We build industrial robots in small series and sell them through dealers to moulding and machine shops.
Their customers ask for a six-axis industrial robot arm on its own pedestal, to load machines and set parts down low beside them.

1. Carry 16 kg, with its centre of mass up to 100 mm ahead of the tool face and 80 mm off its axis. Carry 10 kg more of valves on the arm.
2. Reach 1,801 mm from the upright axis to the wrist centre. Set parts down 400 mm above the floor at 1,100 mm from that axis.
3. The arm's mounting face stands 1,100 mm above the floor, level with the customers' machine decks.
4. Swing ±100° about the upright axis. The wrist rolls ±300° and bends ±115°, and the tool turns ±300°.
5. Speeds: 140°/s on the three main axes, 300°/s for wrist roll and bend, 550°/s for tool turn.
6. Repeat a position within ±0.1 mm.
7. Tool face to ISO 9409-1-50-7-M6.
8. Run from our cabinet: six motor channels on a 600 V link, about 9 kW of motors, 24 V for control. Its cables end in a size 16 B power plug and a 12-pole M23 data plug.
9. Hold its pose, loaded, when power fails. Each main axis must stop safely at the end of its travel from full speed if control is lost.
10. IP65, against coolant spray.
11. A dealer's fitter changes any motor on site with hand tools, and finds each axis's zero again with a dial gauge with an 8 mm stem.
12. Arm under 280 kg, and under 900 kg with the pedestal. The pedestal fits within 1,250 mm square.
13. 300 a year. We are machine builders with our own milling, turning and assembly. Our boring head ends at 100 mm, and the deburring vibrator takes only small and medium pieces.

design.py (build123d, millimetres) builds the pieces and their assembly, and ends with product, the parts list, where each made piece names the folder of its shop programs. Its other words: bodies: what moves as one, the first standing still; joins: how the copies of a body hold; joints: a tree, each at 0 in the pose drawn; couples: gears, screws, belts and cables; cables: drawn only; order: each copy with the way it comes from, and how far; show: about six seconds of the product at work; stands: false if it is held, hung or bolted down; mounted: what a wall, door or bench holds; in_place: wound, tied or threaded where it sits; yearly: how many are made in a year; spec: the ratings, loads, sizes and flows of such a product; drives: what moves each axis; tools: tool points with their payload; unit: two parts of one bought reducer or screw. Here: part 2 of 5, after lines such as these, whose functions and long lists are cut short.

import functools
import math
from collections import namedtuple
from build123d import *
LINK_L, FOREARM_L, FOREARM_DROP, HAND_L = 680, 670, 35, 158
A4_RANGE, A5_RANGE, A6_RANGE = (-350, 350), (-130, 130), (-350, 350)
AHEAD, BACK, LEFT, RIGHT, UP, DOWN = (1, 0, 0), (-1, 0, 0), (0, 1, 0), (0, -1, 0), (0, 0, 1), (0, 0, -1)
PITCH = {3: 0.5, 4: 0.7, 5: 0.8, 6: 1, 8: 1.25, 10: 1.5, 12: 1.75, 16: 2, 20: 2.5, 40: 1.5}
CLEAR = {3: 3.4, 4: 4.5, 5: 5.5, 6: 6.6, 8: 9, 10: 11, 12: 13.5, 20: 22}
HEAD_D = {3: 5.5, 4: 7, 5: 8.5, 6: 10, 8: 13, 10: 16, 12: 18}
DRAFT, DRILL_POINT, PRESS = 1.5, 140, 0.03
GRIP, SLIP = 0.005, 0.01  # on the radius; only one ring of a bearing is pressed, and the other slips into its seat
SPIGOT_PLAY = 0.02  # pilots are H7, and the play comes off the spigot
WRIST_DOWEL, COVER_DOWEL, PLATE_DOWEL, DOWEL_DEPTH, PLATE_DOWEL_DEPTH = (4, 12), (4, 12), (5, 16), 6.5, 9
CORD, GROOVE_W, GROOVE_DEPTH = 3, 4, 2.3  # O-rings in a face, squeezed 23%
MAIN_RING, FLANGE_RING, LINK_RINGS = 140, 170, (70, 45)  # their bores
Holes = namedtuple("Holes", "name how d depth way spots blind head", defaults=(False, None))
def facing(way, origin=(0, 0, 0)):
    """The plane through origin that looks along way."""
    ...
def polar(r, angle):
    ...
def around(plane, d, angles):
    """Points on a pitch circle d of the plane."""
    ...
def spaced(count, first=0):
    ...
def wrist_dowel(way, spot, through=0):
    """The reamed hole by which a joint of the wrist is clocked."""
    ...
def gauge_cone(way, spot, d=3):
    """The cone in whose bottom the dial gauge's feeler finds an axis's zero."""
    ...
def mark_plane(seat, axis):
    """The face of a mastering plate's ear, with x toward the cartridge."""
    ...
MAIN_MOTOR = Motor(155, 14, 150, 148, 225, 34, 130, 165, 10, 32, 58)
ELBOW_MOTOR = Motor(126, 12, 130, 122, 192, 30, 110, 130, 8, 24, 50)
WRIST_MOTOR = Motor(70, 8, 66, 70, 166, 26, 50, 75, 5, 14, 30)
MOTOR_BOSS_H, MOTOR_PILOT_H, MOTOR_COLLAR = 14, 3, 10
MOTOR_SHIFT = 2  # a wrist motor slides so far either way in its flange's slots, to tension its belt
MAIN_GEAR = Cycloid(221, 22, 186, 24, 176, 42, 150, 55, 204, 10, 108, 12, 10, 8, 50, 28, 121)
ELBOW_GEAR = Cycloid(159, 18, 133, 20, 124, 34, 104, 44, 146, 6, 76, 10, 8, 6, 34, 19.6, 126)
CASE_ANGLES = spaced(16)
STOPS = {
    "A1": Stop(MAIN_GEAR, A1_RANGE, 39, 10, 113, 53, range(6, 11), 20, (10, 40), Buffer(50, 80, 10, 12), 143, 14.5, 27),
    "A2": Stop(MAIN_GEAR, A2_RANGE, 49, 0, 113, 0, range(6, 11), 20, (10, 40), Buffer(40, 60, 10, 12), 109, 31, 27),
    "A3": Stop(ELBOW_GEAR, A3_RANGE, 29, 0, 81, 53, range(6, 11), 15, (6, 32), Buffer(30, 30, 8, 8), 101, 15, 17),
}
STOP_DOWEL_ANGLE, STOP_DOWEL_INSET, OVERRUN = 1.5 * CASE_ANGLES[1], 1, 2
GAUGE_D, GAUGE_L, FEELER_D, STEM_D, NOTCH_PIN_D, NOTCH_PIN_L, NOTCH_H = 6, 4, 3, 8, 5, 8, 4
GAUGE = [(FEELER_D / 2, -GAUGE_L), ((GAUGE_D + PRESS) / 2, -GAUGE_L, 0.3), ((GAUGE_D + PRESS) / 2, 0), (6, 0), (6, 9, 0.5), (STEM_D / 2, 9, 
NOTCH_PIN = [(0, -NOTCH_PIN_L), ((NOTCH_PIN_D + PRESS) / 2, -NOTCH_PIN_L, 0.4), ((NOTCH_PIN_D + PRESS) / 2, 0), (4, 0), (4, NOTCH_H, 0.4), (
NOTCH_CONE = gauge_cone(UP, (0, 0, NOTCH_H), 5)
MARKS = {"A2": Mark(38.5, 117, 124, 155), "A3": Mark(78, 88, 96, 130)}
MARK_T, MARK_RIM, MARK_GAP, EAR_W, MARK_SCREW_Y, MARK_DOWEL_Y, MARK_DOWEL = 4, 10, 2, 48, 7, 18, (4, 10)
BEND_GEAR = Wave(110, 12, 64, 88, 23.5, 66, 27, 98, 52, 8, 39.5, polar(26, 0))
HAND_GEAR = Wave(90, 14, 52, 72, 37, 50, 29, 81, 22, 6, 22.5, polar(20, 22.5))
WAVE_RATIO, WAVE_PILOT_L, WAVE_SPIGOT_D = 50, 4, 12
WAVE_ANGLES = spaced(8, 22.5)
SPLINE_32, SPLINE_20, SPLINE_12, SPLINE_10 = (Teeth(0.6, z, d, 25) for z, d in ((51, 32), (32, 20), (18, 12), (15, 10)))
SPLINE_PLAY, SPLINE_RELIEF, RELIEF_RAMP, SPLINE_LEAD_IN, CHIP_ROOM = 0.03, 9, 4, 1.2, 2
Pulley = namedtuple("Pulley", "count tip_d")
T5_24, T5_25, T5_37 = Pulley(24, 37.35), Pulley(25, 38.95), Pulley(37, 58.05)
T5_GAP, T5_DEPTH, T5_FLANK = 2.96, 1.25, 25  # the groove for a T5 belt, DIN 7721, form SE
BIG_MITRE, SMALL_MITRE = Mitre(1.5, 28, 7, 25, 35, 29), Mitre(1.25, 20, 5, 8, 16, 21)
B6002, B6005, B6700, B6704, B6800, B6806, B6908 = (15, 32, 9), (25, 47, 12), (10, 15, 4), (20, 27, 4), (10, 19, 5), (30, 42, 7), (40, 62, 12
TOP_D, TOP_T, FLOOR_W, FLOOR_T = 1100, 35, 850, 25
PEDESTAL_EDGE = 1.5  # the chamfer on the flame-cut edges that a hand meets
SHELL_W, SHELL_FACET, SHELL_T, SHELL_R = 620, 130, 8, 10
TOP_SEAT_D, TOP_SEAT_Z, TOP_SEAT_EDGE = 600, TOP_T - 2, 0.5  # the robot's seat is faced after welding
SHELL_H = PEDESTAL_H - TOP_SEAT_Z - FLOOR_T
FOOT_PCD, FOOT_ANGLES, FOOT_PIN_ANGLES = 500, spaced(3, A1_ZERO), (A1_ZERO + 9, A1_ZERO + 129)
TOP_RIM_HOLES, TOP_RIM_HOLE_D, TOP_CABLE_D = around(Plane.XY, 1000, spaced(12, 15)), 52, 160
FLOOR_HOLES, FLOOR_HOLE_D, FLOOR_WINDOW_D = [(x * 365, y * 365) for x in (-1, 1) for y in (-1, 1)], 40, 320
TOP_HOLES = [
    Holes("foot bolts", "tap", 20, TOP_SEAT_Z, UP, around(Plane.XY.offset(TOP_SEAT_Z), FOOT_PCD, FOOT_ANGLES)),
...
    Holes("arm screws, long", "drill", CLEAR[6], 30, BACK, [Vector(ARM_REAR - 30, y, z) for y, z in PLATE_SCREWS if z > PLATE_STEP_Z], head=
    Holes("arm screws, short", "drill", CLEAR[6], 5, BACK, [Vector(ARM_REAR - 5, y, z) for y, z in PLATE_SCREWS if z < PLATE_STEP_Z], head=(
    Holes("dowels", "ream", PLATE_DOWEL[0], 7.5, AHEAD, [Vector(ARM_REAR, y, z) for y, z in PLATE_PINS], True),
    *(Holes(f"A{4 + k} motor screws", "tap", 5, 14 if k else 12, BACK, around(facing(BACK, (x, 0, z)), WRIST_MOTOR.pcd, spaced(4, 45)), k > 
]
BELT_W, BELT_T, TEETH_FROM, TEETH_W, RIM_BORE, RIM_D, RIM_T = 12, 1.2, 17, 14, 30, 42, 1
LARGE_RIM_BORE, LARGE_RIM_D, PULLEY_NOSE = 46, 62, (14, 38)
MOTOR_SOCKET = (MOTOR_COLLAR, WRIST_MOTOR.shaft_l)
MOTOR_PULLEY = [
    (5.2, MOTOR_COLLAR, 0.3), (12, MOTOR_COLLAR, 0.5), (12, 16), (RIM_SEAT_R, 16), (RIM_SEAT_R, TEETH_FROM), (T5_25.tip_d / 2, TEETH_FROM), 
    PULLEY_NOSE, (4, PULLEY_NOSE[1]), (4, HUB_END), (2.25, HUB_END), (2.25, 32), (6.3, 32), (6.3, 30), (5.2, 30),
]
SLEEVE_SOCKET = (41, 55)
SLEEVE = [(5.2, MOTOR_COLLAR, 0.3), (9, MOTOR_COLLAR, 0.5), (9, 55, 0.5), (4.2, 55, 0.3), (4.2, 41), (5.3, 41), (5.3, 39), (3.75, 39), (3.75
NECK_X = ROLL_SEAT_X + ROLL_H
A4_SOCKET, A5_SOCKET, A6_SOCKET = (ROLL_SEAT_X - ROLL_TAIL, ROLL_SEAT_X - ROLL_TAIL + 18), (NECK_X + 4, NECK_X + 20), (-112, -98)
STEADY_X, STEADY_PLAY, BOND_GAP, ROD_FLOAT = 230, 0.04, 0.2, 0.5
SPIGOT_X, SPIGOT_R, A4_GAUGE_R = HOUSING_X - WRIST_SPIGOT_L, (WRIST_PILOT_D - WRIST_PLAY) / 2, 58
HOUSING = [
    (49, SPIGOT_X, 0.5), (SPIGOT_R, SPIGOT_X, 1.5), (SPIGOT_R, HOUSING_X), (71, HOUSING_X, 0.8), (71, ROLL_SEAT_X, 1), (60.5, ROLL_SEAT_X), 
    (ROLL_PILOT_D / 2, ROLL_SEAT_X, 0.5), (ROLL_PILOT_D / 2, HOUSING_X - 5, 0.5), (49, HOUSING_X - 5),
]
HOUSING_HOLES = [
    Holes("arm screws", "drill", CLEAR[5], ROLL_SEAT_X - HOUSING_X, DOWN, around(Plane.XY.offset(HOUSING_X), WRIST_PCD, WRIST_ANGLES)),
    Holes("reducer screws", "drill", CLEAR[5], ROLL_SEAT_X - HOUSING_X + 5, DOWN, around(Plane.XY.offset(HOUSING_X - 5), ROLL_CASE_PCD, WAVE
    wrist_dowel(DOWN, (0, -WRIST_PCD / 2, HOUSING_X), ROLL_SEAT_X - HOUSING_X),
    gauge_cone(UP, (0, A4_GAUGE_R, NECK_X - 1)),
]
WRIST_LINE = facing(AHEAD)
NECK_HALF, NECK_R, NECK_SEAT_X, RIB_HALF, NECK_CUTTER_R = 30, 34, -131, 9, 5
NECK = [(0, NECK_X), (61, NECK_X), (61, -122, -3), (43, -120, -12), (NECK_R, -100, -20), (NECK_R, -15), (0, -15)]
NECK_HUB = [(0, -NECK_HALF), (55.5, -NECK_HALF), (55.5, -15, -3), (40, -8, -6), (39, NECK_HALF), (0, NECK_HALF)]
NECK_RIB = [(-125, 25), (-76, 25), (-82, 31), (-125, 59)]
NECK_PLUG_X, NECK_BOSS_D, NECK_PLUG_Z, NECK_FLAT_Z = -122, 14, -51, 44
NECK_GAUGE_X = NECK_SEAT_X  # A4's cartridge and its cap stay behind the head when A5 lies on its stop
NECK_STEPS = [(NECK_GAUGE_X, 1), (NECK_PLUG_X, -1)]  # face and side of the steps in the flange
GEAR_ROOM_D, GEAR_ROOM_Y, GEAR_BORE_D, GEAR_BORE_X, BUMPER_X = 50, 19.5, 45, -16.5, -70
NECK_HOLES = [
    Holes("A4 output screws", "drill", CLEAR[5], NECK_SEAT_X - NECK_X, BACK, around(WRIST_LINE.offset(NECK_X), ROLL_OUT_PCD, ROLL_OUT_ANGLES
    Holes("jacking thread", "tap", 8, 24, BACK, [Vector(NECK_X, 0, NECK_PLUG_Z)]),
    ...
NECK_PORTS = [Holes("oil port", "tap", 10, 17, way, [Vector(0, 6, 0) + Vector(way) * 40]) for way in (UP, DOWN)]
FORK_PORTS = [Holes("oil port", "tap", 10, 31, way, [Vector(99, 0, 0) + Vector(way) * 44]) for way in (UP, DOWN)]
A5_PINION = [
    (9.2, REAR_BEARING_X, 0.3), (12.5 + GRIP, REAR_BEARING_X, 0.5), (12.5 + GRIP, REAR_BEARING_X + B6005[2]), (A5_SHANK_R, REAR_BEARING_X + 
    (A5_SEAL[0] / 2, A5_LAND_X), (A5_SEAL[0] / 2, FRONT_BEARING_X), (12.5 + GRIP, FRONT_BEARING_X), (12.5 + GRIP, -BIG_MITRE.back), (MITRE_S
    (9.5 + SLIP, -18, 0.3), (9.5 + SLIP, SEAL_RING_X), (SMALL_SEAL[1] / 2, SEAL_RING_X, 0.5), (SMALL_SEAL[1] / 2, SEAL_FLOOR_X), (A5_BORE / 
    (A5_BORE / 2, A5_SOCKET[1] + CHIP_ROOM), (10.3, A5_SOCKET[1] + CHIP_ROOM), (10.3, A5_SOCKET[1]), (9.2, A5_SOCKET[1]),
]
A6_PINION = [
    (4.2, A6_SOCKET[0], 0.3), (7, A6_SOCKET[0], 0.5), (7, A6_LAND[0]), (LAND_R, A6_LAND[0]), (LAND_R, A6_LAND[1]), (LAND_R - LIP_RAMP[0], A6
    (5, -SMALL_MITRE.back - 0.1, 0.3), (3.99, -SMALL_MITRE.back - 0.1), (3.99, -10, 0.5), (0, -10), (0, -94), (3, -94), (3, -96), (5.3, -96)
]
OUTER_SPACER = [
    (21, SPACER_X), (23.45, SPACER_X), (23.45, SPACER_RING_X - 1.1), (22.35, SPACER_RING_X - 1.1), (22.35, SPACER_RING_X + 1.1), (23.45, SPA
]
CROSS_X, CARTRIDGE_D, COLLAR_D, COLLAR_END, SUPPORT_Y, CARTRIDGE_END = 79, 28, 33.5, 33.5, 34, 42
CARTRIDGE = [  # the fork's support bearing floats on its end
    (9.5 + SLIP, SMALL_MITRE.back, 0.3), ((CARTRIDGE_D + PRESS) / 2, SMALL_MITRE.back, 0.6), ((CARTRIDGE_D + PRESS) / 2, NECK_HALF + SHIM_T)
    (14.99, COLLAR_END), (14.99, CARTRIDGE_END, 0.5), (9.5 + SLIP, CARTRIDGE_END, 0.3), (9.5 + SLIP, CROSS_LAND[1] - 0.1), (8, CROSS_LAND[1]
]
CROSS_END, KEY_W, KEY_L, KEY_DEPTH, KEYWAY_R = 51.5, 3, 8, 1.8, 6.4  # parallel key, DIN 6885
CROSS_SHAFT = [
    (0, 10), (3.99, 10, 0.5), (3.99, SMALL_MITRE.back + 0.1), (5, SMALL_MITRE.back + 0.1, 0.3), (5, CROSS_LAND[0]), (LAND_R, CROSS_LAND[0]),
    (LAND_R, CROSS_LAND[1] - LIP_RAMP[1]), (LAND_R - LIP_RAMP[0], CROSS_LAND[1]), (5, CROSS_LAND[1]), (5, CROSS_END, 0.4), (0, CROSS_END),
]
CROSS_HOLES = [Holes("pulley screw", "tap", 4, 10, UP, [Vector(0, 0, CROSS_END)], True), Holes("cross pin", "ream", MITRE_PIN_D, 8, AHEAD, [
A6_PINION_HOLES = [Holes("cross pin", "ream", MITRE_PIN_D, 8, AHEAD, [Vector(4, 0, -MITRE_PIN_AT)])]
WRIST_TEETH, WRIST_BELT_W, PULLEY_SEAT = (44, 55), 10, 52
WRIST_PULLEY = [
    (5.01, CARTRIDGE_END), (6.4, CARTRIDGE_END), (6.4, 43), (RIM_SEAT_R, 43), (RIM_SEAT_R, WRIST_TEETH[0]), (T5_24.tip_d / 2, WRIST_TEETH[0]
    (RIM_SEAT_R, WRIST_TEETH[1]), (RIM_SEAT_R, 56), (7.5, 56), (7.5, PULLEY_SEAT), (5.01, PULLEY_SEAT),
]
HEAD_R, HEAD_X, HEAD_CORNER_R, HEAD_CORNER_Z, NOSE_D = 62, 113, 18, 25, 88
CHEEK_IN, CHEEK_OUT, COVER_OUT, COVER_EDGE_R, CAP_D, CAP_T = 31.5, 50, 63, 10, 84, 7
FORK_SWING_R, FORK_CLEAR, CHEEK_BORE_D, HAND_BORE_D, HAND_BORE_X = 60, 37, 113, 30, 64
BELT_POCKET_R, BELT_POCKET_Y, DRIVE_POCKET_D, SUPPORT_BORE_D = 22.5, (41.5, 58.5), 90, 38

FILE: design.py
# A ball bearing on an eccentric bush presses on the wrist belt's back, and takes up 3 mm of its length
IDLER_SCREW, IDLER_THROW, IDLER_POCKET_D, IDLER_Y = (31, 27.4), 3, 41, (45, 54.2)  # ahead of the A5 axis and below it
IDLER = (IDLER_SCREW[0] + IDLER_THROW, IDLER_SCREW[1])
IDLER_BUSH = [(0, BELT_POCKET_Y[0]), (9.5, BELT_POCKET_Y[0]), (9.5, IDLER_Y[0]), (7.5 + GRIP, IDLER_Y[0]), (7.5 + GRIP, IDLER_Y[1], 0.3), (0, IDLER_Y[1])]
IDLER_HOLES = [
    Holes("screw", "drill", CLEAR[5], IDLER_Y[1] - BELT_POCKET_Y[0], UP, [Vector(-IDLER_THROW, 0, IDLER_Y[1])]),
    Holes("pin spanner", "drill", 3, 5, UP, [Vector(4, 0, IDLER_Y[1])], True),
]
COVER_SCREWS, COVER_REAR_SCREWS, COVER_PINS = [(x, s * z) for x, z in ((55, 39), (92, 28)) for s in (-1, 1)], [(-33, 33), (-33, -33)], [(74, 35), (74, -35)]
CAP_PCD, CAP_ANGLES = 74, spaced(4)
CARTRIDGE_LOCK_Y = 23.5  # a set screw under the A6 reducer keeps the cartridge from creeping when the fork is warm
FORK_HOLES = [
    Holes("belt cover screws", "tap", 5, 11, LEFT, [Vector(x, CHEEK_OUT, z) for x, z in COVER_SCREWS + COVER_REAR_SCREWS], True),
    Holes("drive cover screws", "tap", 5, 11, RIGHT, [Vector(x, -CHEEK_OUT, z) for x, z in COVER_SCREWS], True),
    Holes("dowels", "ream", COVER_DOWEL[0], 7, RIGHT, [Vector(x, -CHEEK_OUT, z) for x, z in COVER_PINS], True),
    Holes("A6 case screws", "tap", 4, 8, AHEAD, around(WRIST_LINE.offset(HEAD_X), HAND_GEAR.case_pcd, WAVE_ANGLES), True),
    Holes("cartridge's set screw", "tap", 4, 16, AHEAD, [Vector(HEAD_X - WAVE_PILOT_L - 0.5, CARTRIDGE_LOCK_Y, 0)]),
    Holes("idler screw", "tap", 5, BELT_POCKET_Y[0] - CHEEK_IN, LEFT, [Vector(IDLER_SCREW[0], BELT_POCKET_Y[0], -IDLER_SCREW[1])]),
]
COVER_T = COVER_OUT - CHEEK_OUT  # the covers lie on z = 0
CAP_TAPS = around(Plane.XY.offset(COVER_T), CAP_PCD, CAP_ANGLES)
BELT_COVER_HOLES = [
    Holes("fork screws", "drill", CLEAR[5], 7, UP, [Vector(x, z, 7) for x, z in COVER_SCREWS + COVER_REAR_SCREWS], head=(10, 6)),
    Holes("cap screws", "tap", 3, COVER_T, UP, CAP_TAPS),
    Holes("belt window", "tap", 10, COVER_OUT - BELT_POCKET_Y[1], UP, [Vector(58, -17, COVER_T)]),
]
DRIVE_POCKET_H, DRIVE_PILOT_H = NECK_HALF + BEND_GEAR.body_h + 0.5 - CHEEK_OUT, NECK_HALF + BEND_GEAR.out_h - CHEEK_OUT
A5_GAUGE_X, A6_GAUGE_H = -BEND_GEAR.case_pcd / 2, 32  # both on the right
DRIVE_COVER_HOLES = [
    Holes("fork screws", "drill", CLEAR[5], 7, UP, [Vector(x, z, 7) for x, z in COVER_SCREWS], head=(10, 6)),
    Holes("cap screws", "tap", 3, COVER_T - DRIVE_POCKET_H, UP, CAP_TAPS),
    Holes("output screws", "drill", CLEAR[5], 6, UP, around(Plane.XY.offset(COVER_T), BEND_GEAR.out_pcd, WAVE_ANGLES)),
    Holes("dowels", "ream", COVER_DOWEL[0], DOWEL_DEPTH, DOWN, [Vector(x, z, 0) for x, z in COVER_PINS], True),
    wrist_dowel(UP, (*BEND_GEAR.dowel, COVER_T), COVER_T - DRIVE_PILOT_H),
    Holes("gauge", "ream", GAUGE_D, COVER_T - 1, UP, [Vector(A5_GAUGE_X, 0, COVER_T - 1)], head=(13, 1)),
]
CAP = [(31.5, 0), (CAP_D / 2, 0), (CAP_D / 2, 4.5, 0.8), (33, 4.5), (31, CAP_T), (0, CAP_T), (0, 5.4), (30.5, 5.4)]
CAP_HOLES = [Holes("screws", "drill", CLEAR[3], 4.5, UP, around(Plane.XY.offset(4.5), CAP_PCD, CAP_ANGLES))]
TOOL_T = HAND_L - HEAD_X - HAND_GEAR.out_h  # tool face to ISO 9409-1-50-7-M6
TOOL_FLANGE = [(0, -2), (WAVE_SPIGOT_D / 2 - 0.01, -2, 0.4), (WAVE_SPIGOT_D / 2 - 0.01, 0), (31.5, 0, 0.5), (31.5, TOOL_T, 0.8), (15.75, TOOL_T, 0.5), (15.75, 5), (0, 5)]
TOOL_HOLES = [
    Holes("tool screws", "tap", 6, TOOL_T, UP, around(Plane.XY.offset(TOOL_T), 50, spaced(8, 90)[1:])),
    Holes("tool pin", "ream", 6, 8, UP, around(Plane.XY.offset(TOOL_T), 50, [90]), True),
    Holes("output screws", "drill", CLEAR[5], 5, UP, around(Plane.XY.offset(5), HAND_GEAR.out_pcd, spaced(HAND_GEAR.out_count))),
    wrist_dowel(DOWN, HAND_GEAR.dowel),
    gauge_cone(BACK, (-TOOL_FLANGE[3][0], 0, A6_GAUGE_H - HAND_GEAR.out_h)),
]


# ================================================================ ways of drawing
def outline(points):
    """A face in XY through the points; a third number chamfers that corner, or rounds it if negative."""
    corners = []
    for before, here, after in zip([points[-1], *points], points, [*points[1:], points[0]]):
        p = Vector(here[:2])
        a, b = (Vector(before[:2]) - p).normalized(), (Vector(after[:2]) - p).normalized()
        size, half = here[2] if len(here) > 2 else 0, math.radians(a.get_angle(b)) / 2
        back = size if size >= 0 else -size / math.tan(half)
        crown = p + (a + b).normalized() * (size - size / math.sin(half)) if size < 0 else None
        corners.append((p + a * back, crown, p + b * back))
    edges = []
    for (start, crown, end), (following, _, _) in zip(corners, [*corners[1:], corners[0]]):
        if (end - start).length > 1e-6:
            edges.append(Edge.make_line(start, end) if crown is None else Edge.make_three_point_arc(start, crown, end))
        edges.append(Edge.make_line(end, following))
    return Face(Wire(edges))


def turned(profile, at=Plane.XY):
    """The solid of a (radius, height) outline about the plane's normal."""
    side = Plane(at.origin, x_dir=at.x_dir, z_dir=-at.y_dir)
    return Solid.revolve(side * outline(profile), 360, Axis(at.origin, at.z_dir))


def rod(at, d, start, end):
    return Solid.make_cylinder(d / 2, abs(end - start), at.offset(min(start, end)))


def tube(inner, outer, start, end):
    return [(inner, start), (outer, start), (outer, end), (inner, end)]


def cut(*solids):
    for solid in solids:
        add(solid, mode=Mode.SUBTRACT)


def bore(at, d, depth, lead_in=0.5):
    """A seat that goes into the plane, with its lead-in."""
    return turned([(0, 1), (d / 2 + lead_in, 1), (d / 2 + lead_in, 0), (d / 2, -lead_in), (d / 2, -depth), (0, -depth)], at)


def ring_groove(at, bore_d):
    """The groove for an O-ring in a face."""
    middle = (bore_d + CORD) / 2
    return turned(tube(middle - GROOVE_W / 2, middle + GROOVE_W / 2, -GROOVE_DEPTH, 0.5), at)


def pilot_drill(holes):
    """Diameter and full depth of the drill that goes first."""
    if holes.how == "tap":
        return holes.d - PITCH[holes.d], holes.depth + 3 * PITCH[holes.d] * holes.blind
    return (holes.d - 0.2, holes.depth + 0.6 * holes.blind) if holes.how == "ream" else (holes.d, holes.depth)


def drill(table):
    """Cuts a table of holes into the piece that is being built."""
    for holes in table:
        d, depth = pilot_drill(holes)
        mouth = [(0, holes.head[1]), (holes.head[0] / 2, holes.head[1]), (holes.head[0] / 2, 0)] if holes.head else [(0, 0)]
        step = [(d / 2, -holes.depth), (d / 2, -depth)] if depth > holes.depth else []
        point = d / 2 / math.tan(math.radians(DRILL_POINT / 2)) * holes.blind
        profile = [*mouth, (holes.d / 2, 0), (holes.d / 2, -holes.depth), *step, (0, -depth - point)]
        add([turned(profile, facing(holes.way, spot)) for spot in holes.spots], mode=Mode.SUBTRACT)


def hull(circles):
    """The outline that a band takes round circles (x, y, r), given anticlockwise; one of negative radius presses on it from outside."""
    runs = []
    for (x0, y0, r0), (x1, y1, r1) in zip(circles, [*circles[1:], circles[0]]):
        angle = math.degrees(math.atan2(y1 - y0, x1 - x0) - math.acos((r0 - r1) / math.hypot(x1 - x0, y1 - y0)))
        runs.append((angle, Vector(x0, y0) + polar(r0, angle), Vector(x1, y1) + polar(r1, angle)))
    edges = []
    for (x, y, r), (came, _, start), (goes, end, following) in zip(circles, [runs[-1], *runs], runs):
        edges += [Edge.make_three_point_arc(start, Vector(x, y) + polar(r, came + (goes - came) % math.copysign(360, r) / 2), end), Edge.make_line(end, following)]
    return Face(Wire(edges))


def slab(face, at, start, end):
    """A face of XY, laid on the plane and extruded between two heights."""
    return Solid.extrude(at.offset(start) * face, at.z_dir * (end - start))


def rounded(w, h, r, x=0, y=0):
    return outline([(x + u * w / 2, y + v * h / 2, -r) for u, v in ((-1, -1), (1, -1), (1, 1), (-1, 1))])


def drafted(w, h, r, at, start, end, angle=DRAFT):
    """A rounded block that is w by h at end and grows toward start."""
    grow = abs(end - start) * math.tan(math.radians(angle))
    return Solid.make_loft([at.offset(z) * rounded(w + 2 * g, h + 2 * g, r + g).outer_wire() for z, g in ((start, grow), (end, 0))], ruled=True)


def cone(at, d, start, end, angle=3):
    """A cast boss that is d across at end."""
    return turned([(0, start), (d / 2 + abs(end - start) * math.tan(math.radians(angle)), start), (d / 2, end), (0, end)], at)


def both_ways(face_at, half, pull):
    """A lug that is drawn from its parting both ways; face_at(inset) gives its outline."""
    inset = half * math.tan(math.radians(2 * DRAFT))
    return Solid.make_loft([pull.offset(z) * face_at(g).outer_wire() for z, g in ((-half, inset), (0, 0), (half, inset))], ruled=True)


def fan(half):
    """A wedge about +x, larger than any piece that it trims."""
    return outline([(0, 0), polar(400, -half), (500, 0), polar(400, half)])


def section(pull, steep, x, y0, y1, z0, z1, above, below):
    """One row of a casting. It parts where y or z, the pull, is 0, and full sections lean in from there, the more where its height changes steeply."""
    edges = []
    for start in (90, 270) if pull == "y" else (0, 180):
        fine = []
        for k in range(361):
            c, s = polar(1, start + k / 2)
            n = above if s > 0 else below
            r, lean = (abs(c) ** n + abs(s) ** n) ** (-1 / n), math.tan(math.radians(DRAFT)) * min(min(above, below) - 2, 1)
            if pull == "y":
                y = r * c * (y1 if c > 0 else -y0)
                fine.append(Vector(x, y, (z0 + z1) / 2 + ((z1 - z0) / 2 - math.hypot(1, steep) * lean * abs(y)) * r * s))
            else:
                z = r * s * z1
                fine.append(Vector(x, (y0 + y1) / 2 + ((y1 - y0) / 2 - lean * abs(z)) * r * c, z))
        edges.append(Edge.make_spline(fine[::24], [(fine[1] - fine[0]) * 24, (fine[-1] - fine[-2]) * 24], parameters=list(range(16)), scale=False))
    return Wire(edges)


def body(rows, pull, count=32):
    """A smooth solid through the rows, lofted at even steps on curves that never overshoot them."""
    steps = [math.hypot(b[0] - a[0], max(abs(v - u) for u, v in zip(a[1:5], b[1:5]))) for a, b in zip(rows, rows[1:])]
    rates = [[(v - u) / h for u, v in zip(a, b)] for a, b, h in zip(rows, rows[1:], steps)]
    slopes = [rates[0], *([2 * p * q / (p + q) if p * q > 0 else 0 for p, q in zip(a, b)] for a, b in zip(rates, rates[1:])), rates[-1]]
    even = []
    for i in range(count):
        s, k = i * sum(steps) / (count - 1), 0
        while k < len(steps) - 1 and s > steps[k]:
            s, k = s - steps[k], k + 1
        t, h = s / steps[k], steps[k]
        ends = zip(rows[k], rows[k + 1], slopes[k], slopes[k + 1])
        even.append([(1 + 2 * t) * (1 - t) ** 2 * a + t * (1 - t) ** 2 * h * p + t * t * (3 - 2 * t) * b + t * t * (t - 1) * h * q for a, b, p, q in ends])
    steeps = [(b[4] - b[3] - a[4] + a[3]) / 2 / (b[0] - a[0]) for a, b in zip([even[0], *even], [*even[1:], even[-1]])]
    return Solid.make_loft([section(pull, steep, *row) for steep, row in zip(steeps, even)])


def root_d(teeth):
    return teeth.tip_d - 4.5 * teeth.module


def shift(teeth):
    return (root_d(teeth) / teeth.module - teeth.count + 2.5) / 2


def half_tooth(teeth, r):
    """Half the angle, in degrees, that an involute tooth takes at radius r."""
    angle, pitch_r = math.radians(teeth.angle), teeth.module * teeth.count / 2
    thick = teeth.module * (math.pi / 2 + 2 * shift(teeth) * math.tan(angle)) - teeth.backlash
    roll = math.acos(min(pitch_r * math.cos(angle) / r, 1))
    return math.degrees(thick / 2 / pitch_r + math.tan(angle) - angle - math.tan(roll) + roll)


def toothed(teeth, socket=False):
    """The corners of a spline, or of the socket that takes it."""
    root, tip = root_d(teeth) / 2, teeth.tip_d / 2
    radii = (tip - 1.4 * teeth.module, (root + tip) / 2, tip + 0.15) if socket else (root, (root + tip) / 2, tip)
    flank = [(r, half_tooth(teeth, r) + socket * math.degrees(SPLINE_PLAY / 2 / r)) for r in radii]
    return [polar(r, middle + a) for middle in spaced(teeth.count) for r, a in [*((r, -a) for r, a in flank), *flank[::-1]]]


def grooved(pulley):
    """The corners of a toothed pulley."""
    flank = [(pulley.tip_d / 2 - depth, T5_GAP / 2 - depth * math.tan(math.radians(T5_FLANK))) for depth in (0, T5_DEPTH)]
    return [polar(r, middle + side * math.degrees(math.asin(half / r))) for middle in spaced(pulley.count) for side in (-1, 1) for r, half in flank[::-side]]


def cut_teeth(teeth, start, end):
    corners = grooved(teeth) if isinstance(teeth, Pulley) else toothed(teeth)
    cut(slab(Face(Wire.make_circle(teeth.tip_d / 2 + 2), [Wire.make_polygon(corners)]), Plane.XY, start, end))


def cut_socket(teeth, start, end):
    cut(slab(outline(toothed(teeth, True)), Plane.XY, start, end))


def lathe_part(profile, holes=()):
    with BuildPart() as piece:
        add(turned(profile))
        drill(holes)
    return piece.part


# ================================================================ pedestal
def outer_edges(face, window_d):
    """The edges of a plate's face but for its middle hole, which no hand reaches."""
    return face.edges().filter_by(lambda edge: math.hypot(*tuple(edge @ 0)[:2]) > window_d / 2 + 1)


def floor_outline():
    with BuildSketch() as plate:
        RectangleRounded(FLOOR_W, FLOOR_W, 60)
        Circle(FLOOR_WINDOW_D / 2, mode=Mode.SUBTRACT)
        with Locations(*FLOOR_HOLES):
            Circle(FLOOR_HOLE_D / 2, mode=Mode.SUBTRACT)
    return plate.face()


def make_floor_plate():
    plan = floor_outline()
    with BuildPart() as plate:
        extrude(plan, FLOOR_T, UP)
        chamfer(outer_edges(plate.faces().sort_by(Axis.Z)[-1], FLOOR_WINDOW_D), PEDESTAL_EDGE)
    return plate.part


def shell_line(inset, r):
    w, facet = SHELL_W / 2 - inset, SHELL_W / 2 - SHELL_FACET - inset * math.tan(math.pi / 8)
    return [(0, -w), (facet, -w, -r), (w, -facet, -r), (w, facet, -r), (facet, w, -r), (0, w)]


def make_pedestal_shell():
    with BuildPart() as shell:
        extrude(outline(shell_line(0, SHELL_R + SHELL_T) + shell_line(SHELL_T, SHELL_R)[::-1]), SHELL_H, UP)
    return shell.part


def top_outline():
    with BuildSketch() as plate:
        Circle(TOP_D / 2)
        Circle(TOP_CABLE_D / 2, mode=Mode.SUBTRACT)
        with Locations(*TOP_RIM_HOLES):
            Circle(TOP_RIM_HOLE_D / 2, mode=Mode.SUBTRACT)
    return plate.face()


def make_top_plate():
    plan = top_outline()
    with BuildPart() as plate:
        extrude(plan, TOP_T, UP)
        chamfer([edge for face in plate.faces().filter_by(Plane.XY) for edge in outer_edges(face, TOP_CABLE_D)], PEDESTAL_EDGE)
        cut(bore(Plane.XY.offset(TOP_T), TOP_SEAT_D, TOP_T - TOP_SEAT_Z, TOP_SEAT_EDGE))
        drill(TOP_HOLES)
    return plate.part


# ================================================================ base
def foot_outline(z, tip, side, r):
    """Three lobes of radius r, joined by tangent arcs."""
    lobe = tip - r
    back = (lobe ** 2 - (side - r) ** 2) / (2 * (side - r) - lobe)
    edges = []
    for a in FOOT_ANGLES:
        def touch(lobe_angle, side_angle):
            centre = Vector(*polar(lobe, lobe_angle), z)
            return centre + (centre - Vector(*polar(-back, side_angle), z)).normalized() * r
        edges.append(Edge.make_three_point_arc(touch(a, a - 60), (*polar(tip, a), z), touch(a, a + 60)))
        edges.append(Edge.make_three_point_arc(touch(a, a + 60), (*polar(side, a + 60), z), touch(a + 120, a + 60)))
    return Wire(edges)


def base_outside(stock=0):
    _, tip, side, r = FOOT_ROWS[0]
    with BuildPart() as base:
        add(Solid.make_loft([foot_outline(-stock, tip + stock / 10, side + stock / 10, r), foot_outline(*FOOT_ROWS[1])], ruled=True))
        add(Solid.make_loft([foot_outline(*row) for row in FOOT_ROWS[1:]]))
        for a in FOOT_ANGLES:
            cut(Solid.make_loft([Rot(0, 0, a) * Pos(back + 60, 0, z) * rounded(120, width, 30).outer_wire() for z, back, width in FOOT_DISH], ruled=True))
        add(drafted(BOX_PAD_W, 40, 6, Plane((0, FOOT_REAR - 18, 0)), -stock, 44))  # pad for the boxes
        add(turned([(r, z + stock * (z == BASE_H), *edge) for r, z, *edge in PILLAR]))
    return base.part


def base_room():
    with BuildPart() as room:
        add(turned(BASE_HOLLOW))
        for angle in BASE_RIB_ANGLES:
            cut(drafted(100, BASE_RIB_T, 3, Plane((*polar(170, angle), 0), x_dir=(*polar(1, angle), 0), z_dir=UP), 45, 8, 3))
        cut(*(cone(Plane((spot.X, spot.Y, 0)), 30, 45, 8) for spot in BASE_HOLES[3].spots))
    return room.part


def make_base_frame():
    with BuildPart() as base:
        add(base_outside())
        cut(base_room(), slab(rounded(2 * BOX_PAD_W, 20, 1, 0, FOOT_REAR + 10), Plane.XY, -5, FOOT_H))
        cut(bore(A1_SEAT, MAIN_GEAR.pilot_d, MAIN_GEAR.pilot_l + 3, 1))
        drill([*BASE_HOLES, A1_PORT])
    return base.part


def make_drum_post():
    with BuildPart() as post:
        Cylinder(POST_D / 2, POST_H, align=(Align.CENTER, Align.CENTER, Align.MIN))
        drill(POST_HOLES)
    return post.part


def drum_holes(sheet):
    """Angle, height and diameter of the holes that fall on a sheet of the drum."""
    glands = [(math.degrees(math.acos(x / sheet.r)), BOX_Z + GLAND_Y, GLAND_HOLE_D) for x in (-BOX_X, BOX_X)]
    screws = [(a - turn, z, CLEAR[6] + 0.4) for a in POST_ANGLES for turn in (0, 360) for z in SEAM_SCREWS_Z]
    return [hole for hole in screws + glands if sheet.start < hole[0] < sheet.end]


def make_drum_sheet(sheet):
    with BuildPart() as drum:
        with BuildSketch(Plane.XZ.rotated((0, 0, sheet.start))):
            with Locations((sheet.r - DRUM_T, FOOT_H)):
                Rectangle(DRUM_T, DRUM_TOP - FOOT_H, align=Align.MIN)
        revolve(axis=Axis.Z, revolution_arc=sheet.end - sheet.start)
        cut(*(rod(Plane((0, 0, z), z_dir=(*polar(1, a), 0)), d, sheet.r - 10, sheet.r + 5) for a, z, d in drum_holes(sheet)))
    return drum.part


def post_outline():
    return outline([*MASTER_POST, *((-x, *corner) for x, *corner in MASTER_POST[::-1])])


def make_mastering_post():
    with BuildPart() as post:
        add(slab(post_outline(), Plane.XZ, -FOOT_REAR - MASTER_T, -FOOT_REAR))
        chamfer(post.faces().filter_by(Plane.XZ).edges(), MASTER_EDGE)
        drill(MASTER_POST_HOLES)
    return post.part


def box_outside(stock=0):
    return drafted(BOX_W - 3, BOX_H - 3, 8, Plane.XY, BOX_D + stock, -stock)


def box_room(stock=0):
    with BuildPart() as room:
        add(drafted(BOX_W - 3 - 2 * BOX_WALL, BOX_H - 3 - 2 * BOX_WALL, 5, Plane.XY, BOX_D + 5, BOX_FLOOR))
        fillet(room.edges().group_by(Axis.Z)[0], 3)
        cut(*(cone(Plane((x, y, 0)), 13, 2, BOX_D + 6, 2) for x, y in LID_SPOTS))
        cut(*(cone(Plane((x, y + BOARD_Y, 0)), 8, 2, BOARD_Z + stock) for x, y in BOARD_SPOTS), *(cone(Plane((x, y, 0)), 11, 2, BOARD_Z + stock) for x, y in EARTH_SPOTS))
    return room.part


def make_junction_box():
    with BuildPart() as box:
        add(box_outside())
        cut(box_room())
        drill(BOX_HOLES)
    return box.part


def lid_outline(power):
    """The lid as the laser cuts it, for the motor connector or the data socket."""
    with BuildSketch() as lid:
        RectangleRounded(BOX_W, BOX_H, LID_R)
        with Locations(*LID_SPOTS):
            Circle(CLEAR[4] / 2, mode=Mode.SUBTRACT)
        if power:
            RectangleRounded(*POWER_CUTOUT, 3, mode=Mode.SUBTRACT)
        else:
            Circle(DATA_CUTOUT / 2, mode=Mode.SUBTRACT)
    return lid.face()


def lid_holes(power):
    return [Holes("connector screws", "tap", 4 if power else 3, LID_T, UP, [Vector(x, y, LID_T) for x, y in (POWER_SPOTS if power else DATA_SPOTS)])]


def make_lid(power):
    with BuildPart() as lid:
        extrude(lid_outline(power), LID_T)
        drill(lid_holes(power))
    return lid.part


def make_box_gasket():
    with BuildPart() as gasket:
        with BuildSketch():
            RectangleRounded(BOX_W, BOX_H, LID_R)
            RectangleRounded(*GASKET_WINDOW, mode=Mode.SUBTRACT)
            with Locations(*LID_SPOTS):
                Circle(GASKET_HOLE_D / 2, mode=Mode.SUBTRACT)
        extrude(amount=GASKET_T)
    return gasket.part


def make_resolver_board():
    with BuildPart() as board:
        with BuildSketch():
            Rectangle(BOARD_W, BOARD_H)
            with Locations(*BOARD_SPOTS):
                Circle(BOARD_HOLE_D / 2, mode=Mode.SUBTRACT)
        extrude(amount=BOARD_T)
    return board.part


# ================================================================ end stops
def stop_angle(stop):
    """From the block's middle to a buffer's."""
    return 180 - (stop.travel[1] - stop.travel[0]) / 2 - OVERRUN - stop.lug


def stop_holes(stop):
    """The block lies on the reducer's flange, about +x."""
    screw, buffer, angle = stop.gear.case_screw, stop.buffer, stop_angle(stop)
    spots = around(Plane.XY.offset(stop.screw_seat), stop.gear.case_pcd, [CASE_ANGLES[k] - 180 for k in stop.screws])
    flanks = [(Vector(*polar(stop.r, side * angle), stop.height), (*polar(1, side * (angle + 90)), 0)) for side in (-1, 1)]
    return [
        Holes("case screws", "drill", CLEAR[screw], stop.screw_seat, UP, spots, head=(HEAD_D[screw] + 1, stop.thick - stop.screw_seat)),
        Holes("dowels", "ream", stop.dowel[0], stop.thick, UP, around(Plane.XY.offset(stop.thick), stop.gear.case_pcd, (-STOP_DOWEL_ANGLE, STOP_DOWEL_ANGLE))),
        *(Holes("buffer", "tap", buffer.stud, buffer.stud_l + 3, way, [middle - Vector(way) * buffer.length / 2], True) for middle, way in flanks),
    ]


def between_buffers(buffer, angle):
    """The wedge about +x whose flanks are the ends of two buffers that lie this angle to either side."""
    return Pos(buffer.length / 2 / math.sin(math.radians(angle)), 0) * fan(angle)


def stop_outline(stop):
    buffer = stop.buffer
    with BuildSketch() as block:
        add(Face(Wire.make_circle(math.hypot(stop.r + buffer.d / 2 + 1, buffer.length / 2))) & between_buffers(buffer, stop_angle(stop)))
        if stop.wing:
            add(Face(Wire.make_circle(stop.rim_r)) & fan(stop.wing))
        Circle(stop.gear.body_d / 2 + 1.5, mode=Mode.SUBTRACT)
        fillet(block.vertices().filter_by(lambda corner: abs(corner.Y) > 1), 3)
    return block.face()


def make_stop_block(stop):
    plan = stop_outline(stop)
    with BuildPart() as block:
        add(slab(plan, Plane.XY, -stop.drop, stop.thick))
        if stop.drop:
            cut(rod(Plane.XY, 2 * stop.rim_r + 2, -stop.drop, 0))
        drill(stop_holes(stop))
    return block.part

def stop_lug(stop, at, start, end):
    """The cast lug, on the +x side of the axis that is the plane's normal, between two heights."""
    side, buffer = Plane(at.origin, x_dir=at.x_dir, z_dir=-at.y_dir), stop.buffer
    middle, width = polar(stop.r, stop.lug)[0] + polar(buffer.length / 2, stop.lug)[1], polar(buffer.d, stop.lug)[0] + 2
    block = both_ways(lambda g: rounded(width - 2 * g, end - start - 2 * g, 4, middle, (start + end) / 2), buffer.d, side)
    return block & slab(between_buffers(buffer, stop.lug), at, start - 1, end + 1)


def seat_outline(seat, axis, r):
    """A reducer's seat of radius r, with its ear."""
    ear = mark_ear(seat, axis, 1).faces().sort_by(Axis(seat.origin, seat.z_dir))[-1]
    return (seat * Face(Wire.make_circle(r)) + ear).face()


def mark_ear(seat, axis, depth, stock=0):
    """The cast ear for a mastering plate, flush with the reducer's seat."""
    plane = mark_plane(seat, axis)
    return drafted(26, EAR_W, 4, plane.shift_origin(plane.from_local_coords((MARKS[axis].ear_r - 13, 0))), -depth, stock)


# ================================================================ column
@functools.cache
def column_outside():
    (low, high), rear, nose = GAUGE_LUG_Z, COLUMN_ROWS[0][0] + 0.2, COLUMN_ROWS[-1][0] - 0.2
    with BuildPart() as column:
        add(body(COLUMN_ROWS, "y") & both_ways(lambda g: outline(tube(rear + g, nose - g, 300, 700)), 150, Plane.XZ))
        add(turned(COLUMN_DISC))
        add([turned(A2_PAD, SHOULDER), mark_ear(A2_SEAT, "A2", 40)])
        add(both_ways(lambda g: rounded(66 - 2 * g, 14 - 2 * g, 3, GAUGE_LUG_X + 14, high - 6.5), 26, Plane.XZ))
        add(turned([(0, low), (GAUGE_LUG_R - 1, low + 0.5, -6), (GAUGE_LUG_R, 418), (0, 418)], Plane((GAUGE_LUG_X, 0, 0))))
        add(stop_lug(STOPS["A1"], Plane((0, 0, 0), x_dir=BACK, z_dir=UP), *A1_LUG_Z))
        cut(turned(A2_RECESS, SHOULDER))
    return column.part


def column_prints():
    """The motor's well and the window, through which the hood's core is held."""
    return [turned([(0, 475), (WELL_D / 2, 475), (WELL_D / 2, 660), (0, 690)]), cone(facing(RIGHT, (WINDOW[0], 0, WINDOW[1])), WINDOW_D - 6, 40, 140, 2)]


def column_room(stock=0):
    with BuildPart() as room:
        add(body(COLUMN_ROOM_ROWS, "y", 20))
        add(column_prints())
        cut(rod(SHOULDER, 2 * NOSE_R - 2, -100, 100), rod(Plane.XY, A1_PAD_D, 400, A1_MOTOR_Z + stock))
    return room.part


def splitter_seat():
    w, h, r = SPLITTER_FLANGE
    return rounded(w + 2, h + 2, r + 1)


def cable_slot(inset=0):
    return hull([(0, y, SLOT_W / 2 - inset) for y in (-SLOT_Y, SLOT_Y)])


def make_column():
    with BuildPart() as column:
        add(column_outside())
        cut(column_room(), turned(OIL_ROOM, SHOULDER))
        cut(bore(facing(DOWN, (0, 0, A1_OUT_Z - RECESS)), MAIN_GEAR.out_d, RECESS), rod(Plane.XY, MAIN_GEAR.bore, A1_OUT_Z - 1, A1_MOTOR_Z))
        cut(rod(Plane.XY, A1_PAD_D + 2, A1_MOTOR_Z, A1_MOTOR_Z + 40), bore(Plane.XY.offset(A1_MOTOR_Z), MAIN_MOTOR.pilot_d, 5))
        cut(bore(A2_SEAT, MAIN_GEAR.pilot_d, MAIN_GEAR.pilot_l + 3, 1))
        cut(rod(SHOULDER, FLANGE_D + 4, A2_FLANGE_Y, A2_FLANGE_Y + 5), bore(SHOULDER.offset(A2_FLANGE_Y), FLANGE_PILOT_D, FLANGE_SEAT_L, 1))
        cut(slab(rounded(20, 80, 1, GAUGE_LUG_END - 10), Plane.XY, GAUGE_LUG_Z[0], GAUGE_LUG_Z[1] + 2))
        cut(slab(splitter_seat(), SPLITTER, 0, 20), slab(cable_slot(), SPLITTER, -20, 0))
        cut(*(ring_groove(at, d) for at, d in COLUMN_RINGS))
        drill(COLUMN_HOLES + A2_EAR_HOLES + A1_VENT)
    return column.part


def flange_outside(stock=0):
    with BuildPart() as flange:
        add(cone(Plane.XY, FLANGE_D - 1, -stock, FLANGE_T))
        add(drafted(MAIN_MOTOR.flange - 2, MAIN_MOTOR.flange - 2, 28, Plane.XY, FLANGE_T - 1, FLANGE_H + stock))
        fillet(flange.faces().filter_by(Plane.XY).sort_by(Axis.Z)[1].inner_wires()[0].edges(), 3)
        add(cone(Plane.XY, FLANGE_PILOT_D - SPIGOT_PLAY + 2 * stock, 1, -FLANGE_PILOT_L - stock, 3 * bool(stock)))
    return flange.part


def make_motor_flange():
    with BuildPart() as flange:
        add(flange_outside())
        cut(turned(FLANGE_ROOM), rod(Plane.XY, FLANGE_BORE, FLANGE_T, FLANGE_H))
        cut(bore(Plane.XY.offset(FLANGE_H), MAIN_MOTOR.pilot_d, 5))
        cut(ring_groove(Plane.XY.offset(FLANGE_H), MAIN_RING))
        chamfer(flange.faces().sort_by(Axis.Z)[0].outer_wire().edges(), FLANGE_LEAD_IN)
        drill(FLANGE_HOLES)
    return flange.part


def mark_holes(axis):
    mark = MARKS[axis]
    return [
        Holes("gauge", "ream", GAUGE_D, MARK_T, DOWN, [Vector(mark.r, 0, 0)]),
        Holes("dowels", "ream", MARK_DOWEL[0], MARK_T, DOWN, [Vector(mark.screw_r, side * MARK_DOWEL_Y, 0) for side in (-1, 1)]),
        Holes("screws", "drill", CLEAR[5], MARK_T, DOWN, [Vector(mark.screw_r, side * MARK_SCREW_Y, 0) for side in (-1, 1)]),
    ]


def make_mastering_plate(axis):
    """It holds its cartridge over the path of the link arm's notch pin."""
    heel, half, tip = STOPS[axis].gear.flange_d / 2 + 1, EAR_W / 2, MARKS[axis].r + MARK_RIM
    with BuildPart() as plate:
        with BuildSketch():
            add(outline([(heel, -half, -3), (tip, -42, -8), (tip, 42, -8), (heel, half, -3)]))
        extrude(amount=MARK_T, dir=UP)
        drill(mark_holes(axis))
    return plate.part


def make_gauge_cartridge():
    return lathe_part(GAUGE)


def make_notch_pin():
    return lathe_part(NOTCH_PIN, [NOTCH_CONE])


# ================================================================ link arm
@functools.cache
def link_outside(stock=0):
    with BuildPart() as link:
        add(body(LINK_ROWS, "z"))
        for (x, r, _), y in zip(LINK_PADS, LINK_SEATS_Y):
            add(turned([(0, y + 3), (r - 8, y + 3), (r + 1, y + 7), (r, LINK_Y + RECESS + stock), (0, LINK_Y + RECESS + stock)], facing(LEFT, (x, 0, 0))))
        for axis, x, way in (("A2", 0, AHEAD), ("A3", LINK_L, BACK)):
            add(stop_lug(STOPS[axis], Plane((x, 0, 0), x_dir=way, z_dir=LEFT), *LINK_LUGS_Y[axis]))
        for x, y in LINK_GAUGES:
            add(cone(facing(LEFT, (x, 0, 0)), 18 - 0.14 * stock, -154, y + stock / 2, 8))
    return link.part


@functools.cache
def link_scoops():
    """The two open ends through which the hub screws and the hose go in."""
    draft = lambda floor: both_ways(lambda g: outline(tube(-LINK_L, 2 * LINK_L, g / 2 - 290, floor - g / 2)), 70, Plane.XY)
    return [slab(hull([(x, 0, half), (end, 0, half)]), Plane.XZ, 100, 300) & draft(floor) for end, x, half, floor in SCOOPS]


@functools.cache
def link_room():
    with BuildPart() as room:
        add(body(LINK_ROOM_ROWS, "z", 20))
        add(link_scoops())
        cut(*(cone(facing(RIGHT, (x, 0, side * CLIP_REACH)), 16, 155, 2 - y, 8) for x, y in LINK_CLIPS for side in (-1, 1)))
    return room.part


def make_link_arm():
    with BuildPart() as link:
        add(link_outside())
        cut(link_room())
        cut(*(bore(facing(LEFT, (x, LINK_Y + RECESS, 0)), gear.out_d, RECESS) for x, _, gear in LINK_PADS))
        cut(*(ring_groove(facing(LEFT, (x, LINK_Y, 0)), d) for (x, _, _), d in zip(LINK_PADS, LINK_RINGS)))
        drill(LINK_HOLES)
    return link.part


# ================================================================ arm
def belt_case(grow=0):
    return hull([(0, 0, BELT_CASE_R[0] + grow), (0, -MOTOR_PITCH, BELT_CASE_R[1] + grow)])


@functools.cache
def arm_outside(stock=0):
    with BuildPart() as arm:
        add(body(ARM_ROWS, "y", 40))
        cut(turned(ARM_SEAM, SHAFT_LINE))
        add(turned([(r, y - stock * (y == A3_CASE_Y)) for r, y in A3_BOSS], facing(LEFT)))
        add(mark_ear(A3_SEAT, "A3", -A3_CASE_Y - 5, stock))
        add(drafted(A3_PAD - 3, A3_PAD - 3, A3_PAD_R, facing(LEFT).rotated((0, 45, 0)), -4, A3_MOTOR_Y + stock))
        add(cone(facing(LEFT, (MANIFOLD[0], 0, MANIFOLD[1])), MANIFOLD_D, 35, A3_MOTOR_Y + stock, 8))
        add(cone(facing(RIGHT, ARM_EARTH), ARM_EARTH_D, -16, 2, 8))
        for x, z in ARM_CLIPS:
            add(cone(Plane((x, 0, 0)), ARM_CLIP_D, 15, z + 2, 6))
        add(cone(Plane((ARM_EYE[0], 0, 0)), ARM_EYE_D, 85, ARM_EYE[1] + 2, 6))
    return arm.part


@functools.cache
def arm_room():
    with BuildPart() as room:
        add(body(ARM_ROOM_ROWS, "y", 36))
        cut(slab(belt_case(BELT_CASE_WALL), SHAFT_LINE, ARM_REAR, BELT_CASE_X + 8), rod(SHAFT_LINE, 76, ARM_REAR, PULLEY_BOSS_END))
        cut(*(rod(facing(AHEAD, (0, y, z)), 15, ARM_REAR, ARM_REAR + 24) for y, z in PLATE_SCREWS))
        cut(*(rod(facing(LEFT, spot), 18, -27, 0) for spot in ARM_HOLES[1].spots))
        cut(rod(Plane((ARM_CLIPS[1][0], 0, 0)), 18, ARM_CLIPS[1][1] - 22, 80))
        add(slab(belt_case(), SHAFT_LINE, ARM_REAR - 40, BELT_CASE_X - 2))
        add(rod(SHAFT_LINE, 54, BELT_CASE_X - 5, PULLEY_BOSS_END + 8))
        add(cone(facing(LEFT), A3_OPENING_D - 2, 20, 100, 2))
    return room.part


def make_arm_housing():
    with BuildPart() as arm:
        add(arm_outside())
        cut(arm_room())
        cut(bore(SHAFT_LINE.offset(ARM_FRONT), WRIST_PILOT_D, WRIST_PILOT_L, 1))
        cut(bore(facing(BACK, (BELT_CASE_X - 2, 0, -FOREARM_DROP)), B6908[1] + 2 * SLIP, A4_BEARINGS_X[1] + B6908[2] + 2 - BELT_CASE_X))
        cut(bore(facing(LEFT, (0, A3_MOTOR_Y, 0)), ELBOW_MOTOR.pilot_d, 5))
        cut(bore(A3_SEAT, ELBOW_GEAR.pilot_d, ELBOW_GEAR.pilot_l + 2, 1))
        cut(rod(A3_SEAT.offset(-ELBOW_GEAR.pilot_l - 2), A3_SEAL[1], 0, -A3_SEAL[2]), rod(A3_SEAT, A3_SHAFT_HOLE_D, 0, -50))
        drill([*ARM_HOLES, *A3_EAR_HOLES, *A3_PORTS, A4_WINDOW])
    return arm.part


def plate_outline():
    return rounded(PLATE_W, PLATE_Z[1] - PLATE_Z[0], PLATE_R, 0, sum(PLATE_Z) / 2)


def plate_pocket():
    return hull([(0, 0, PLATE_POCKET_R[0]), (0, MOTOR_PITCH, PLATE_POCKET_R[1])])


def motor_pilots():
    """Place, diameter and depth; the belt motors have room to slide."""
    *belted, direct = WRIST_MOTORS
    return [*((x, z, WRIST_MOTOR.pilot_d + 2 * MOTOR_SHIFT, PLATE_PILOT_L) for x, z in belted), (*direct, WRIST_MOTOR.pilot_d, MOTOR_PILOT_H + 1)]


def make_motor_plate():
    with BuildPart() as plate:
        add(slab(plate_outline(), WRIST_LINE, MOTOR_REAR_X, ARM_REAR))
        cut(slab(outline(tube(-60, 60, -200, PLATE_STEP_Z)), WRIST_LINE, MOTOR_REAR_X, MOTOR_LOW_X))
        cut(slab(plate_pocket(), SHAFT_LINE, PLATE_POCKET_X, ARM_REAR))
        cut(*(bore(facing(BACK, (x, 0, z)), d, depth) for x, z, d, depth in motor_pilots()))
        cut(bore(SHAFT_LINE.offset(PLATE_POCKET_X), B6806[1] + 2 * SLIP, B6806[2] + 2))
        drill([*PLATE_HOLES, A5_WINDOW])
    return plate.part


def make_motor_pulley():
    with BuildPart() as pulley:
        add(turned(MOTOR_PULLEY))
        cut_teeth(T5_25, TEETH_FROM, PULLEY_NOSE[1])
        cut_socket(SPLINE_12, *MOTOR_SOCKET)
    return pulley.part


def make_pulley_rim():
    return lathe_part(tube(RIM_BORE / 2, RIM_D / 2, 0, RIM_T))


def make_large_rim():
    return lathe_part(tube(LARGE_RIM_BORE / 2, LARGE_RIM_D / 2, 0, RIM_T))


def make_coupling_sleeve():
    with BuildPart() as sleeve:
        add(turned(SLEEVE))
        cut_socket(SPLINE_12, *MOTOR_SOCKET)
        cut_socket(SPLINE_10, *SLEEVE_SOCKET)
    return sleeve.part


def make_shaft_pulley(profile, teeth_x, spline, socket):
    with BuildPart() as pulley:
        add(turned(profile))
        cut_teeth(T5_37, teeth_x, teeth_x + TEETH_W)
        cut_socket(spline, *socket)
    return pulley.part


def shaft_profile(shaft, play=STEADY_PLAY):
    """Each spline ends in a relief for the hob, with ramps that lead a steady bearing in and out. The play is ground off the outside."""
    r, neck, length, near = (shaft.spline.tip_d - play) / 2, root_d(shaft.spline) / 2 - 0.1, shaft.end - shaft.start, shaft.spline_l
    far, hole = near + SPLINE_RELIEF + 2 * RELIEF_RAMP, shaft.bore / 2
    end = [(near, r), (near + RELIEF_RAMP, neck), (far - RELIEF_RAMP, neck), (far, r)]
    return [(hole, 0), (r, 0, SPLINE_LEAD_IN), *((u, z) for z, u in end), *((u, length - z) for z, u in end[::-1]), (r, length, SPLINE_LEAD_IN), (hole, length)]


def make_drive_shaft(shaft):
    length = shaft.end - shaft.start
    with BuildPart() as piece:
        add(turned(shaft_profile(shaft)))
        cut_teeth(shaft.spline, 0, shaft.spline_l + RELIEF_RAMP)
        cut_teeth(shaft.spline, length - shaft.spline_l - RELIEF_RAMP, length)
    return piece.part


def make_guide_ring():
    bore_d, d, thick = GUIDE_RING
    with BuildPart() as ring:
        with BuildSketch():
            Circle(d / 2)
            Circle(bore_d / 2, mode=Mode.SUBTRACT)
        extrude(amount=thick)
    return ring.part


# ================================================================ wrist
def make_wrist_housing():
    return lathe_part(HOUSING, HOUSING_HOLES)


def neck_ribs():
    return [both_ways(lambda g: outline([(x, side * (y - g)) for x, y in NECK_RIB]), RIB_HALF + 2, Plane.XY) for side in (1, -1)]


def neck_boss(stock=0):
    return rod(facing(AHEAD, (0, 0, A4_GAUGE_R)), NECK_BOSS_D, NECK_X - stock, NECK_GAUGE_X + stock)


def neck_flank():
    """What is milled off each side of the neck, round the rib, for the screws and the fork."""
    rib = [(NECK_SEAT_X, RIB_HALF, -NECK_CUTTER_R), (NECK_RIB[1][0], RIB_HALF)]
    return outline([(70, -70), (70, 70), (NECK_SEAT_X, 70), *rib, *((x, -z, *r) for x, z, *r in rib[::-1]), (NECK_SEAT_X, -70)])


def make_wrist_neck():
    with BuildPart() as neck:
        add(turned(NECK, WRIST_LINE))
        add(turned(NECK_HUB, facing(LEFT)))
        add([*neck_ribs(), neck_boss()])
        cut(slab(neck_flank(), Plane.XZ, NECK_HALF, 70), slab(neck_flank(), Plane.XZ, -70, -NECK_HALF))
        cut(*(slab(rounded(14, 100, 1, x + 7), Plane.XY, side * NECK_FLAT_Z, side * 70) for x, side in NECK_STEPS))
        cut(bore(facing(BACK, (NECK_X, 0, 0)), B6005[1], -BIG_MITRE.back - NECK_X), rod(WRIST_LINE, GEAR_BORE_D, NECK_X, GEAR_BORE_X))
        cut(bore(facing(RIGHT, (0, -NECK_HALF, 0)), BEND_GEAR.pilot_d, WAVE_PILOT_L + 0.5), rod(facing(LEFT), GEAR_ROOM_D, -NECK_HALF, GEAR_ROOM_Y))
        cut(bore(facing(LEFT, (0, NECK_HALF, 0)), CARTRIDGE_D, NECK_HALF - GEAR_ROOM_Y + 1))
        drill(NECK_HOLES + NECK_PORTS)
    return neck.part


def make_a5_pinion_shaft():
    with BuildPart() as shaft:
        add(turned(A5_PINION))
        cut_socket(SPLINE_20, *A5_SOCKET)
    return shaft.part


def make_a6_pinion_shaft():
    with BuildPart() as shaft:
        add(turned(A6_PINION))
        cut_socket(SPLINE_10, *A6_SOCKET)
        drill(A6_PINION_HOLES)
    return shaft.part


def make_spacer(inner, outer, length):
    return lathe_part(tube(inner, outer, 0, length))


def make_outer_spacer():
    return lathe_part(OUTER_SPACER)


def make_idler_bush():
    return lathe_part(IDLER_BUSH, IDLER_HOLES)


def make_bearing_cartridge():
    return lathe_part(CARTRIDGE)


def key_seat():
    """The key's outline, seen on the shaft along -y; the seat runs out at the shaft's end."""
    return hull([(0, CROSS_END - KEY_L + KEY_W / 2, KEY_W / 2), (0, CROSS_END + KEY_W, KEY_W / 2)])

def make_cross_shaft():
    with BuildPart() as shaft:
        add(turned(CROSS_SHAFT))
        cut(slab(key_seat(), Plane.XZ, -6, KEY_DEPTH - 5))
        drill(CROSS_HOLES)
    return shaft.part


def make_wrist_pulley():
    with BuildPart() as pulley:
        add(turned(WRIST_PULLEY))
        cut_teeth(T5_24, *WRIST_TEETH)
        cut(slab(outline(tube(0, KEYWAY_R, -KEY_W / 2, KEY_W / 2)), Plane.XY, CARTRIDGE_END, PULLEY_SEAT))
    return pulley.part


def head_outline(front=HEAD_X):
    x = front - HEAD_CORNER_R
    return hull([(0, 0, HEAD_R), (x, -HEAD_CORNER_Z, HEAD_CORNER_R), (x, HEAD_CORNER_Z, HEAD_CORNER_R)])


def belt_pocket():
    return hull([(0, 0, BELT_POCKET_R), (CROSS_X, 0, BELT_POCKET_R)])


def fork_slot():
    """The room between the cheeks: its floor slopes away so that the head can bend to either end of its range."""
    turn = A5_RANGE[1] - 90
    ends = [Vector(polar(FORK_CLEAR, -turn)) + polar(reach, 90 - turn) for reach in (math.sqrt(FORK_SWING_R ** 2 - FORK_CLEAR ** 2), 130)]
    side = outline([(ends[0].X - 0.5, 0), *((p.X, p.Y) for p in ends), (-80, 80), (-80, -80), *((p.X, -p.Y) for p in ends[::-1])])
    wide = CHEEK_IN + 90 * math.tan(math.radians(DRAFT))
    front = outline([(CHEEK_IN, 0), (wide, 90), (-wide, 90), (-CHEEK_IN, 0), (-wide, -90), (wide, -90)])
    return slab(side, Plane.XZ, -40, 40) & slab(front, WRIST_LINE, -90, 130)


def make_swivel_fork():
    left = facing(LEFT)
    with BuildPart() as fork:
        add(slab(head_outline(), Plane.XZ, -CHEEK_OUT, CHEEK_OUT))
        add(rod(WRIST_LINE, NOSE_D, 88, HEAD_X))
        cut(fork_slot())
        cut(bore(facing(RIGHT, (0, -CHEEK_OUT, 0)), CHEEK_BORE_D, CHEEK_OUT - NECK_HALF))
        cut(slab(belt_pocket(), Plane.XZ, -CHEEK_OUT, -BELT_POCKET_Y[0]), rod(facing(LEFT, FORK_HOLES[5].spots[0]), IDLER_POCKET_D, 0, CHEEK_OUT))
        cut(bore(left.offset(BELT_POCKET_Y[0]), B6806[1] - 2 * GRIP, BELT_POCKET_Y[0] - SUPPORT_Y, 0.3), rod(left, SUPPORT_BORE_D, NECK_HALF, SUPPORT_Y))
        cross = facing(LEFT, (CROSS_X, 0, 0))
        cut(rod(cross, COLLAR_D + 1.5, NECK_HALF, CHEEK_OUT), bore(cross.offset(NECK_HALF), CARTRIDGE_D, NECK_HALF - 4))
        cut(bore(WRIST_LINE.offset(HEAD_X), HAND_GEAR.pilot_d, WAVE_PILOT_L + 0.5), rod(WRIST_LINE, HAND_BORE_D, HAND_BORE_X, HEAD_X))
        drill(FORK_HOLES + FORK_PORTS)
    return fork.part


def make_side_cover(belt):
    with BuildPart() as cover:
        extrude(head_outline(), COVER_T, UP)
        fillet(cover.edges().group_by(Axis.Z)[-1], COVER_EDGE_R)
        if belt:
            extrude(belt_pocket(), BELT_POCKET_Y[1] - CHEEK_OUT, UP, mode=Mode.SUBTRACT)
            cut(rod(Plane(IDLER_SCREW), IDLER_POCKET_D, 0, BELT_POCKET_Y[1] - CHEEK_OUT))
        else:
            cut(rod(Plane.XY, DRIVE_POCKET_D, 0, DRIVE_POCKET_H), bore(facing(DOWN, (0, 0, DRIVE_POCKET_H)), BEND_GEAR.out_d, DRIVE_PILOT_H - DRIVE_POCKET_H, 0.3))
        drill(BELT_COVER_HOLES if belt else DRIVE_COVER_HOLES)
    return cover.part


def make_wrist_cap():
    return lathe_part(CAP, CAP_HOLES)


def make_tool_flange():
    return lathe_part(TOOL_FLANGE, TOOL_HOLES)


# ================================================================ bought parts
def make_cap_screw(d, length):
    with BuildPart() as screw:
        add(turned([(0, -length), (d / 2, -length, min(0.12 * d, 0.6)), (d / 2, 0), (HEAD_D[d] / 2, 0), (HEAD_D[d] / 2, d, 0.09 * d), (0, d)]))
        cut(slab(outline([polar(0.47 * d, a) for a in spaced(6)]), Plane.XY, 0.45 * d, d))
    return screw.part


def make_button_screw(d, length):
    head_d, head_h = {3: (5.7, 1.65), 5: (9.5, 2.75), 6: (10.5, 3.3)}[d]
    with BuildPart() as screw:
        add(turned([(0, -length), (d / 2, -length, 0.1 * d), (d / 2, 0), (head_d / 2, 0), (head_d / 2, 0.15 * head_h), (0.44 * head_d, 0.5 * head_h), (0.22 * head_d, head_h), (0, head_h)]))
        cut(slab(outline([polar(0.35 * d, a) for a in spaced(6)]), Plane.XY, 0.35 * head_h, head_h))
    return screw.part
